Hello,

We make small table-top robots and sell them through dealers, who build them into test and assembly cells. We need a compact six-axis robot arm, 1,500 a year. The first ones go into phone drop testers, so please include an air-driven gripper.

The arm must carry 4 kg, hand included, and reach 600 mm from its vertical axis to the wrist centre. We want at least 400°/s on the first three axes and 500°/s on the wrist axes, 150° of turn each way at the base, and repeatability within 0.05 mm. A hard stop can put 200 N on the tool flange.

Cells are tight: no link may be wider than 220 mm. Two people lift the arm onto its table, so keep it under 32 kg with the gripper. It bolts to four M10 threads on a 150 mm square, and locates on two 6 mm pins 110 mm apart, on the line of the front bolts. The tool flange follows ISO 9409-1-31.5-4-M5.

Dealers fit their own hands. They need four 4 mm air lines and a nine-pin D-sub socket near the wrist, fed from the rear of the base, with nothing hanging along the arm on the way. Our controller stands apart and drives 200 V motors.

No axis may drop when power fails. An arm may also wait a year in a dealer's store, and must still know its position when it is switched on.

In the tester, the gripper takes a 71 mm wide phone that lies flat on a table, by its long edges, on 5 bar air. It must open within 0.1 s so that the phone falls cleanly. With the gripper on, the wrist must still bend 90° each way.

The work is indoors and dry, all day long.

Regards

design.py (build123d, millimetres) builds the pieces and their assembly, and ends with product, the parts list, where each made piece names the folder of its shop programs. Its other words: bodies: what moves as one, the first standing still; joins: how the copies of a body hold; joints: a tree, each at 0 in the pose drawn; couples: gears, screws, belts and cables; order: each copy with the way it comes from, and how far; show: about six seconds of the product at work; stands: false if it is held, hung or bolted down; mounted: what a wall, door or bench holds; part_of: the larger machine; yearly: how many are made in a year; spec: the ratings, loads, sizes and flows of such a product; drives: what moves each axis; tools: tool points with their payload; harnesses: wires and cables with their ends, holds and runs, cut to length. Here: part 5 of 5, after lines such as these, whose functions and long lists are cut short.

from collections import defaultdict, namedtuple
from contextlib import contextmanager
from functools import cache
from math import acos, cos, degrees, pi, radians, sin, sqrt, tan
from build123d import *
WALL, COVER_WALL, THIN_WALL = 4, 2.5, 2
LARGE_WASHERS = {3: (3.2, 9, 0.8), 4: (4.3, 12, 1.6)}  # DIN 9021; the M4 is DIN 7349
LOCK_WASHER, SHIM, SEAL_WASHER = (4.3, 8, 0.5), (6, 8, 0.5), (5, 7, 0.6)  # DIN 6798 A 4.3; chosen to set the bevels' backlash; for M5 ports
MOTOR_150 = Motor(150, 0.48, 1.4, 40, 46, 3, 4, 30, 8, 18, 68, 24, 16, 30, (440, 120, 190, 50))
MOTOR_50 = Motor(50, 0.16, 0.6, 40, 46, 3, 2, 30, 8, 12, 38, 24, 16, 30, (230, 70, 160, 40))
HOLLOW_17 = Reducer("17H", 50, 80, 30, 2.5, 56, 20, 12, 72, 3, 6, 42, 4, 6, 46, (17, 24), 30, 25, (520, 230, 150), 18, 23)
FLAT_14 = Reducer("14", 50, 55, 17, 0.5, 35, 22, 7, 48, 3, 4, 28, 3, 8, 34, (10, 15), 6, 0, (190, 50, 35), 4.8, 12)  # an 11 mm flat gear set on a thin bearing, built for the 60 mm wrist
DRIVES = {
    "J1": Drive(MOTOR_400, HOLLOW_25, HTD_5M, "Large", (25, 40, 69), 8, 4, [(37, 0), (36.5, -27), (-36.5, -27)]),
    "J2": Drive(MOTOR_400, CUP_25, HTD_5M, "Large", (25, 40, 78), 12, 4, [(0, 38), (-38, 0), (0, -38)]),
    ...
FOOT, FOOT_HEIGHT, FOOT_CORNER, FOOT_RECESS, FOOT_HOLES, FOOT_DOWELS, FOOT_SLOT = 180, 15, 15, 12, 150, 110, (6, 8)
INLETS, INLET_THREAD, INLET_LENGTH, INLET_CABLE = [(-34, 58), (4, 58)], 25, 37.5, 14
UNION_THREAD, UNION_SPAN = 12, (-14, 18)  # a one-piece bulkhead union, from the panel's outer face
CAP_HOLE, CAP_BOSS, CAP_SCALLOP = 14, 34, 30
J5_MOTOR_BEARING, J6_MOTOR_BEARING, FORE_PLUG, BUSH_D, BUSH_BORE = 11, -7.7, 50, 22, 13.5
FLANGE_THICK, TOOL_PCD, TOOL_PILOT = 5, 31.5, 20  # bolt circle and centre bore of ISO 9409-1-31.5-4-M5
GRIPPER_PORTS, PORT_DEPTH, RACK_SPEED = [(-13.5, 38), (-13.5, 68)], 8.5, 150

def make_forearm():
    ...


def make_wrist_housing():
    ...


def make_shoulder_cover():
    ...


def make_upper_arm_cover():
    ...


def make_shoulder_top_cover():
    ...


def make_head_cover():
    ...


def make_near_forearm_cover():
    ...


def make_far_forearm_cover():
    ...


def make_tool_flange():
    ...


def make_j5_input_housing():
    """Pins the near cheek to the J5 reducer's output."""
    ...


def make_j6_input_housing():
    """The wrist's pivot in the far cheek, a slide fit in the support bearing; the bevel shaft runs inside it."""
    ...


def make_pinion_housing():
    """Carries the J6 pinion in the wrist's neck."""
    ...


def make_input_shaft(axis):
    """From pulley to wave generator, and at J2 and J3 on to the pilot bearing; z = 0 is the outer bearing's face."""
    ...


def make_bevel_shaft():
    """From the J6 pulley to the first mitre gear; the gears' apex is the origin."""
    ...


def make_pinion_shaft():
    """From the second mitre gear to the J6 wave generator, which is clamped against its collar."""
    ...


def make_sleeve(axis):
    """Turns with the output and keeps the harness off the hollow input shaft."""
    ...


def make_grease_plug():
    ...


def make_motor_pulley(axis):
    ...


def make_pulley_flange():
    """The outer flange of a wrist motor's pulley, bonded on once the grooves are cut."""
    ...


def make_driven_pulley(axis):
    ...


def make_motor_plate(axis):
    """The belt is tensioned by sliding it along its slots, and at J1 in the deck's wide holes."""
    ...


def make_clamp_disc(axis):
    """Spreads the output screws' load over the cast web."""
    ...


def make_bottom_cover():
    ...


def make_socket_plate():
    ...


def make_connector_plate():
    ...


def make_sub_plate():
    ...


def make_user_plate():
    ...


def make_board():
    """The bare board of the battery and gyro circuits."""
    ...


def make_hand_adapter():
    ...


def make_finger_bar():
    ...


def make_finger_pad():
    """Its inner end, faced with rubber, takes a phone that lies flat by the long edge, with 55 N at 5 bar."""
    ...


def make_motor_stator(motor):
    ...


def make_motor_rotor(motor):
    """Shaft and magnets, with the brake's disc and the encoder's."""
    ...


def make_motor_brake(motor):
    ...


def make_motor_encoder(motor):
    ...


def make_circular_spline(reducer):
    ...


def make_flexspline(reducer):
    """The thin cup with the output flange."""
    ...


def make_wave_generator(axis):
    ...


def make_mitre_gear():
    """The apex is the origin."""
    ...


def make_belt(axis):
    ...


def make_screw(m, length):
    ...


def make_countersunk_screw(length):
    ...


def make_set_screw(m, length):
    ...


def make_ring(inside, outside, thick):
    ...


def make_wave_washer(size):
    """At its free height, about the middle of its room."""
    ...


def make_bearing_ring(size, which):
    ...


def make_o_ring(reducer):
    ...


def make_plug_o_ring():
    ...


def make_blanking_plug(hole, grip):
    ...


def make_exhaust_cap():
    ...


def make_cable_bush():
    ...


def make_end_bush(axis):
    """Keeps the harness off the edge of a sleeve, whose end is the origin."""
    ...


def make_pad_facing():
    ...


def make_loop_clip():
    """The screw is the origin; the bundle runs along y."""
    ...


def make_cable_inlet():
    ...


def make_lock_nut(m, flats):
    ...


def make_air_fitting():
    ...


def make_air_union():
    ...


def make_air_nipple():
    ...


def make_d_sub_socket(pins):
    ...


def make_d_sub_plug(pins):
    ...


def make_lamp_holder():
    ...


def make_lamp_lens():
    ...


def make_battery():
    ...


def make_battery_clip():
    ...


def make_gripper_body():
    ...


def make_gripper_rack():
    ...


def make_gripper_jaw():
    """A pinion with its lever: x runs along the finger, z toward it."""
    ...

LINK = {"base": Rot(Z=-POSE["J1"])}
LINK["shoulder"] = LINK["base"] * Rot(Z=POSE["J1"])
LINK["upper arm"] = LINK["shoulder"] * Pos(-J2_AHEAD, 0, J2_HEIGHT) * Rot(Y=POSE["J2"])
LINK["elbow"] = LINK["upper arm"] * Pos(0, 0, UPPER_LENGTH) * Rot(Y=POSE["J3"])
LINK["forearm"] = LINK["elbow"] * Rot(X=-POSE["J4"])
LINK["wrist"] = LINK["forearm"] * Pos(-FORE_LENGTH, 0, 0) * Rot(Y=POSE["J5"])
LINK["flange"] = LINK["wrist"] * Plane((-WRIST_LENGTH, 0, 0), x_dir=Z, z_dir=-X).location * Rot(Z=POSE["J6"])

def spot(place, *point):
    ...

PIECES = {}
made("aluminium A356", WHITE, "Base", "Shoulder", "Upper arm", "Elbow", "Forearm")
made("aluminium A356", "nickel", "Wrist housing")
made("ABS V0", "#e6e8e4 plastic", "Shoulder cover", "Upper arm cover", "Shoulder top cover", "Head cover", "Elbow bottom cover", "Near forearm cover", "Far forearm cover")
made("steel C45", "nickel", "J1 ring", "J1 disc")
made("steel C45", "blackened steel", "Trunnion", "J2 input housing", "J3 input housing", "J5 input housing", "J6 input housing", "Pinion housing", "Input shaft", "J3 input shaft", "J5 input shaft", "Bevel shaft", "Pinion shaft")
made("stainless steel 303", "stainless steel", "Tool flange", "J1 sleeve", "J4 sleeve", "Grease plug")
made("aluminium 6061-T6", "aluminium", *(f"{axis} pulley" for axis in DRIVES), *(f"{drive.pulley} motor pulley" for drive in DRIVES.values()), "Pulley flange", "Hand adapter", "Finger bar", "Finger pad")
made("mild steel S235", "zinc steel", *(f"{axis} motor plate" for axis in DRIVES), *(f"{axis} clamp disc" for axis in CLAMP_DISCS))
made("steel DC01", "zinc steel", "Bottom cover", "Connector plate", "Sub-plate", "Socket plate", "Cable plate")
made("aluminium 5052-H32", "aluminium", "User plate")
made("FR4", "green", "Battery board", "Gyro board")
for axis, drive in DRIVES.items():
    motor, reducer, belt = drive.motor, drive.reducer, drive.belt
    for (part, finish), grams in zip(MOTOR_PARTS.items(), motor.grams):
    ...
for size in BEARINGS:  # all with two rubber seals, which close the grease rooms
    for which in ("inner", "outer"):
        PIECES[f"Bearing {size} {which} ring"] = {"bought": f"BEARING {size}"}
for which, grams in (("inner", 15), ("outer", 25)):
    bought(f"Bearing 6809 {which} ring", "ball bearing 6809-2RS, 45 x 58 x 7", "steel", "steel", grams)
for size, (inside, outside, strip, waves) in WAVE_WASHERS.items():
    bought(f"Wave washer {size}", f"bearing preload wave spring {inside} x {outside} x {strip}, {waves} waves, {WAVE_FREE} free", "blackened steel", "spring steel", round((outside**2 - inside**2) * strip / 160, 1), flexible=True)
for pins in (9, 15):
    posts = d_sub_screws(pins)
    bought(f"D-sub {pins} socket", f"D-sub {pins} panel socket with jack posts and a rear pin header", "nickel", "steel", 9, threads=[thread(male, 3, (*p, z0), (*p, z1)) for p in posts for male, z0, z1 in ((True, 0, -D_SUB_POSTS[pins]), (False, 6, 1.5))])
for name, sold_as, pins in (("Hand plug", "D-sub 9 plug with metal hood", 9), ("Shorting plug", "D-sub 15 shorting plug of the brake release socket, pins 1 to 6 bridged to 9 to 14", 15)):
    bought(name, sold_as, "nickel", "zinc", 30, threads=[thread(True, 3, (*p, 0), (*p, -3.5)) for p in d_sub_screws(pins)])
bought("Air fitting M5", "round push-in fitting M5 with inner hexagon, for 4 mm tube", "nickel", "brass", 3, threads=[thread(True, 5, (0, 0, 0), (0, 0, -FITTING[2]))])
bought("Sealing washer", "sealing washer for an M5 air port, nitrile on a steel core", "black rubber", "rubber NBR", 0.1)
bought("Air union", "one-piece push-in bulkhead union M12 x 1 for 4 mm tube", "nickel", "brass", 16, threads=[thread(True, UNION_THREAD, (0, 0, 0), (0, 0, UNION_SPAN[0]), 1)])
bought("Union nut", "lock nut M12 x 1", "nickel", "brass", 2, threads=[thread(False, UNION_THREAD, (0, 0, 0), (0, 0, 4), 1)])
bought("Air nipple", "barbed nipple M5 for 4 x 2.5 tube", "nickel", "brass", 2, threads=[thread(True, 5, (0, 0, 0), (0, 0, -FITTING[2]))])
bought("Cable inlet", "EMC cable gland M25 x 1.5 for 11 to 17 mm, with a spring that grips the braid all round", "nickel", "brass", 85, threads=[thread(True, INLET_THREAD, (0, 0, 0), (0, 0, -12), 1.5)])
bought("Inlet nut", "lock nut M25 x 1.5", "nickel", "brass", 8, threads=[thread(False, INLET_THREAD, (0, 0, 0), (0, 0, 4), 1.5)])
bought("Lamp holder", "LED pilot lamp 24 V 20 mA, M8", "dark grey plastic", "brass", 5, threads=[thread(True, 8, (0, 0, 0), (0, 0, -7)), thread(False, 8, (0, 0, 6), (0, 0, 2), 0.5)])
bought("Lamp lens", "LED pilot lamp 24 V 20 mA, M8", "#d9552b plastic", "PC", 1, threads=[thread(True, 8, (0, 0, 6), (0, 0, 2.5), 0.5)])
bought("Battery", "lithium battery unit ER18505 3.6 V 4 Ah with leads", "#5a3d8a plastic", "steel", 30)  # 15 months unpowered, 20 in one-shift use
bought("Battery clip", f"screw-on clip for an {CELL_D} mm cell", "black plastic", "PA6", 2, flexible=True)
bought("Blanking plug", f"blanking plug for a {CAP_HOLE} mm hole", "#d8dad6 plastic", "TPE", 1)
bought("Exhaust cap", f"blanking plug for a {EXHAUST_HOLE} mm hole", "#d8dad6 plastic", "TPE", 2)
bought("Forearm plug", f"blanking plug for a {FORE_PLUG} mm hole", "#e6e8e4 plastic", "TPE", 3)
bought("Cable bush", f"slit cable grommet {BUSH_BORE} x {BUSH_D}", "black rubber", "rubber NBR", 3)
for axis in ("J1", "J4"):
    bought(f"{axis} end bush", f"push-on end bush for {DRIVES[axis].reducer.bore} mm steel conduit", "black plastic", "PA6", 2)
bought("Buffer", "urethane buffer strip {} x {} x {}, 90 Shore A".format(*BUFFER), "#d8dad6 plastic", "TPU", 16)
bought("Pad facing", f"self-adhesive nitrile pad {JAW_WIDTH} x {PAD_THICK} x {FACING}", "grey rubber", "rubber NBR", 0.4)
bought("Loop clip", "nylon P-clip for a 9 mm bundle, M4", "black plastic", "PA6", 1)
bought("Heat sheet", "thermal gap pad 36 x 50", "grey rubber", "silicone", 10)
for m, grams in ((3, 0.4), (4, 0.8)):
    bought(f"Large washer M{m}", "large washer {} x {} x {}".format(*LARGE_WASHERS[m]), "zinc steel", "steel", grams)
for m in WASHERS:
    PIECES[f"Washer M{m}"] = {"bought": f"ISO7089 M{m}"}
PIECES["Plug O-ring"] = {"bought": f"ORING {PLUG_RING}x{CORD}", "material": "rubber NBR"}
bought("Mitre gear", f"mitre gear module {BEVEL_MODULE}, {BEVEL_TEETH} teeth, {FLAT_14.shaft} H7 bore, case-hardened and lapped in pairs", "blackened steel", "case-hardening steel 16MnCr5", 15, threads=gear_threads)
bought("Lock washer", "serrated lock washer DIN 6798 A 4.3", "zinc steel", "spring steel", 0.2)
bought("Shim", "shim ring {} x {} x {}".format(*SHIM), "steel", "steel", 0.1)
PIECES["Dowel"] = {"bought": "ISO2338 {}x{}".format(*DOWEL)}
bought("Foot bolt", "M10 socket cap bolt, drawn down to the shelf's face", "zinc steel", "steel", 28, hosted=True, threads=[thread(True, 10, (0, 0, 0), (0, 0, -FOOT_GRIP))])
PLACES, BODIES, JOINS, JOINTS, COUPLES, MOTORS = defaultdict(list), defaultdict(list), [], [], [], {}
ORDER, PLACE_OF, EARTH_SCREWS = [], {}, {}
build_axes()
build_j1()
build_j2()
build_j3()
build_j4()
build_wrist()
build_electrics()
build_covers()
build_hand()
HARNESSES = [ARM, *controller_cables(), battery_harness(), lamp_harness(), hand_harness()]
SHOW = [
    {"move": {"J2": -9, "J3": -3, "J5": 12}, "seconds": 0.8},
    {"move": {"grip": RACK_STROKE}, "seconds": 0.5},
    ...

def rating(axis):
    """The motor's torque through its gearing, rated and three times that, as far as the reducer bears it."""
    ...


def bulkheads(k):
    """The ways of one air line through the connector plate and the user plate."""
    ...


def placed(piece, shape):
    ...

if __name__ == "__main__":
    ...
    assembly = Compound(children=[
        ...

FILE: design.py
        *placed("Screw M3x25", make_screw(3, 25)),  # Screw M3x25
        *placed("Screw M4x12", make_screw(4, 12)),  # Screw M4x12
        *placed("J3 clamp disc", make_clamp_disc("J3")),  # J3 clamp disc
        *placed("Screw M5x16", make_screw(5, 16)),  # Screw M5x16
        *placed("Motor 150 W stator", make_motor_stator(MOTOR_150)),  # Motor 150 W stator
        *placed("Motor 150 W rotor", make_motor_rotor(MOTOR_150)),  # Motor 150 W rotor
        *placed("Motor 150 W brake", make_motor_brake(MOTOR_150)),  # Motor 150 W brake
        *placed("Motor 150 W encoder", make_motor_encoder(MOTOR_150)),  # Motor 150 W encoder
        *placed("J3 motor plate", make_motor_plate("J3")),  # J3 motor plate
        *placed("J3 motor pulley", make_motor_pulley("J3")),  # J3 motor pulley
        *placed("J3 belt", make_belt("J3")),  # J3 belt
        *placed("Screw M8x10", make_screw(8, 10)),  # Screw M8x10
        *placed("O-ring 17H", make_o_ring(HOLLOW_17)),  # O-ring 17H
        *placed("Circular spline 17H", make_circular_spline(HOLLOW_17)),  # Circular spline 17H
        *placed("Flexspline 17H", make_flexspline(HOLLOW_17)),  # Flexspline 17H
        *placed("Wave generator 17H", make_wave_generator("J4")),  # Wave generator 17H
        *placed("J4 sleeve", make_sleeve("J4")),  # J4 sleeve
        *placed("J4 end bush", make_end_bush("J4")),  # J4 end bush

        *placed("J4 pulley", make_driven_pulley("J4")),  # J4 pulley
        *placed("Set screw M3x5", make_set_screw(3, 5)),  # Set screw M3x5
        *placed("Bearing 6804 inner ring", make_bearing_ring("6804", "inner")),  # Bearing 6804 inner ring
        *placed("Bearing 6804 outer ring", make_bearing_ring("6804", "outer")),  # Bearing 6804 outer ring
        *placed("Screw M3x30", make_screw(3, 30)),  # Screw M3x30
        *placed("Motor 50 W stator", make_motor_stator(MOTOR_50)),  # Motor 50 W stator
        *placed("Motor 50 W rotor", make_motor_rotor(MOTOR_50)),  # Motor 50 W rotor
        *placed("Motor 50 W brake", make_motor_brake(MOTOR_50)),  # Motor 50 W brake
        *placed("Motor 50 W encoder", make_motor_encoder(MOTOR_50)),  # Motor 50 W encoder
        *placed("J4 motor plate", make_motor_plate("J4")),  # J4 motor plate
        *placed("J4 motor pulley", make_motor_pulley("J4")),  # J4 motor pulley
        *placed("J4 belt", make_belt("J4")),  # J4 belt
        *placed("Forearm", make_forearm()),  # Forearm
        *placed("J4 clamp disc", make_clamp_disc("J4")),  # J4 clamp disc
        *placed("Cable bush", make_cable_bush()),  # Cable bush
        *placed("Forearm plug", make_blanking_plug(FORE_PLUG, WALL)),  # Forearm plug
        *placed("Wrist housing", make_wrist_housing()),  # Wrist housing
        *placed("Pinion housing", make_pinion_housing()),  # Pinion housing
        *placed("Bearing 686 inner ring", make_bearing_ring("686", "inner")),  # Bearing 686 inner ring
        *placed("Bearing 686 outer ring", make_bearing_ring("686", "outer")),  # Bearing 686 outer ring
        *placed("Pinion shaft", make_pinion_shaft()),  # Pinion shaft
        *placed("Shim", make_ring(*SHIM)),  # Shim
        *placed("Mitre gear", make_mitre_gear()),  # Mitre gear
        *placed("O-ring 14", make_o_ring(FLAT_14)),  # O-ring 14
        *placed("Circular spline 14", make_circular_spline(FLAT_14)),  # Circular spline 14
        *placed("Flexspline 14", make_flexspline(FLAT_14)),  # Flexspline 14
        *placed("Wave generator 14", make_wave_generator("J5")),  # Wave generator 14
        *placed("Screw M3x16", make_screw(3, 16)),  # Screw M3x16
        *placed("Large washer M3", make_ring(*LARGE_WASHERS[3])),  # Large washer M3
        *placed("Screw M3x5", make_screw(3, 5)),  # Screw M3x5
        *placed("Tool flange", make_tool_flange()),  # Tool flange
        *placed("Grease plug", make_grease_plug()),  # Grease plug
        *placed("Plug O-ring", make_plug_o_ring()),  # Plug O-ring
        *placed("J5 input housing", make_j5_input_housing()),  # J5 input housing
        *placed("J5 input shaft", make_input_shaft("J5")),  # J5 input shaft
        *placed("Countersunk screw M3x12", make_countersunk_screw(12)),  # Countersunk screw M3x12
        *placed("J5 pulley", make_driven_pulley("J5")),  # J5 pulley
        *placed("J6 input housing", make_j6_input_housing()),  # J6 input housing
        *placed("Bevel shaft", make_bevel_shaft()),  # Bevel shaft
        *placed("J6 pulley", make_driven_pulley("J6")),  # J6 pulley
        *placed("Wave washer 6805", make_wave_washer("6805")),  # Wave washer 6805
        *placed("Countersunk screw M3x6", make_countersunk_screw(6)),  # Countersunk screw M3x6
        *placed("Battery board", make_board()),  # Battery board
        *placed("Gyro board", make_board()),  # Gyro board
        *placed("Battery clip", make_battery_clip()),  # Battery clip
        *placed("Battery", make_battery()),  # Battery
        *placed("Lock washer", make_ring(*LOCK_WASHER)),  # Lock washer
        *placed("Earth screw M4x8", make_screw(4, 8)),  # Earth screw M4x8
        *placed("Lamp holder", make_lamp_holder()),  # Lamp holder
        *placed("Lamp lens", make_lamp_lens()),  # Lamp lens
        *placed("J5 motor plate", make_motor_plate("J5")),  # J5 motor plate
        *placed("Wrist motor pulley", make_motor_pulley("J5")),  # Wrist motor pulley
        *placed("Pulley flange", make_pulley_flange()),  # Pulley flange
        *placed("J5 belt", make_belt("J5")),  # J5 belt
        *placed("J6 motor plate", make_motor_plate("J6")),  # J6 motor plate
        *placed("J6 belt", make_belt("J6")),  # J6 belt
        *placed("User plate", make_user_plate()),  # User plate
        *placed("D-sub 9 socket", make_d_sub_socket(9)),  # D-sub 9 socket
        *placed("Sealing washer", make_ring(*SEAL_WASHER)),  # Sealing washer
        *placed("Air fitting M5", make_air_fitting()),  # Air fitting M5
        *placed("Air nipple", make_air_nipple()),  # Air nipple
        *placed("Connector plate", make_connector_plate()),  # Connector plate
        *placed("Sub-plate", make_sub_plate()),  # Sub-plate
        *placed("Cable inlet", make_cable_inlet()),  # Cable inlet
        *placed("Inlet nut", make_lock_nut(INLET_THREAD, 29)),  # Inlet nut
        *placed("Earth screw M4x5", make_screw(4, 5)),  # Earth screw M4x5
        *placed("Air union", make_air_union()),  # Air union
        *placed("Union nut", make_lock_nut(UNION_THREAD, 14)),  # Union nut
        *placed("Socket plate", make_socket_plate()),  # Socket plate
        *placed("D-sub 15 socket", make_d_sub_socket(15)),  # D-sub 15 socket
        *placed("Exhaust cap", make_exhaust_cap()),  # Exhaust cap
        *placed("Shorting plug", make_d_sub_plug(15)),  # Shorting plug
        *placed("Bottom cover", make_bottom_cover()),  # Bottom cover
        *placed("Blanking plug", make_blanking_plug(CAP_HOLE, 5)),  # Blanking plug
        *placed("Shoulder top cover", make_shoulder_top_cover()),  # Shoulder top cover
        *placed("Head cover", make_head_cover()),  # Head cover
        *placed("Shoulder cover", make_shoulder_cover()),  # Shoulder cover
        *placed("Upper arm cover", make_upper_arm_cover()),  # Upper arm cover
        *placed("Near forearm cover", make_near_forearm_cover()),  # Near forearm cover
        *placed("Far forearm cover", make_far_forearm_cover()),  # Far forearm cover
        *placed("Hand adapter", make_hand_adapter()),  # Hand adapter
        *placed("Screw M5x8", make_screw(5, 8)),  # Screw M5x8
        *placed("Gripper body", make_gripper_body()),  # Gripper body
        *placed("Gripper rack", make_gripper_rack()),  # Gripper rack
        *placed("Gripper jaw", make_gripper_jaw()),  # Gripper jaw
        *placed("Screw M4x70", make_screw(4, 70)),  # Screw M4x70
        *placed("Finger bar", make_finger_bar()),  # Finger bar
        *placed("Finger pad", make_finger_pad()),  # Finger pad
        *placed("Pad facing", make_pad_facing()),  # Pad facing
        *placed("Hand plug", make_d_sub_plug(9)),  # Hand plug
        *placed("Loop clip", make_loop_clip()),  # Loop clip
    ])

product = {
    "name": "Compact six-axis robot arm, 4 kg, 600 mm, with air gripper",
    "yearly": 1500,
    "pieces": PIECES,
    "bodies": BODIES,
    "joins": JOINS,
    "joints": JOINTS,
    "couples": COUPLES,
    "drives": [*map(rating, DRIVES), {"joint": "grip", "by": ["Gripper body-1", "Gripper rack-1"], "rated": 270, "peak": 320, "speed": RACK_SPEED}],  # the gripper at 5 and 5.9 bar
    "tools": [{"on": "Tool flange-1", "at": spot(LINK["flange"]), "payload_kg": 4}],
    "harnesses": HARNESSES,
    "order": ORDER,
    "show": SHOW,
    "stands": False,
    "part_of": "drop tester",
    "mounted": ["Base-1"],
    "spec": {
        "grams": 27000 + 1200,
        "volts": 200,
        "mates": [["Base-1", f"holes {FOOT_HOLES}"], ["Tool flange-1", f"PCD {TOOL_PCD}"]],
        "loads": [{"on": "Tool flange-1", "newtons": 200, "way": [0, 0, -1], "at": spot(LINK["flange"])}],  # 4 kg at 5 g
        "flows": [flow for k in range(1, 5) for flow in bulkheads(k)],
    },
}
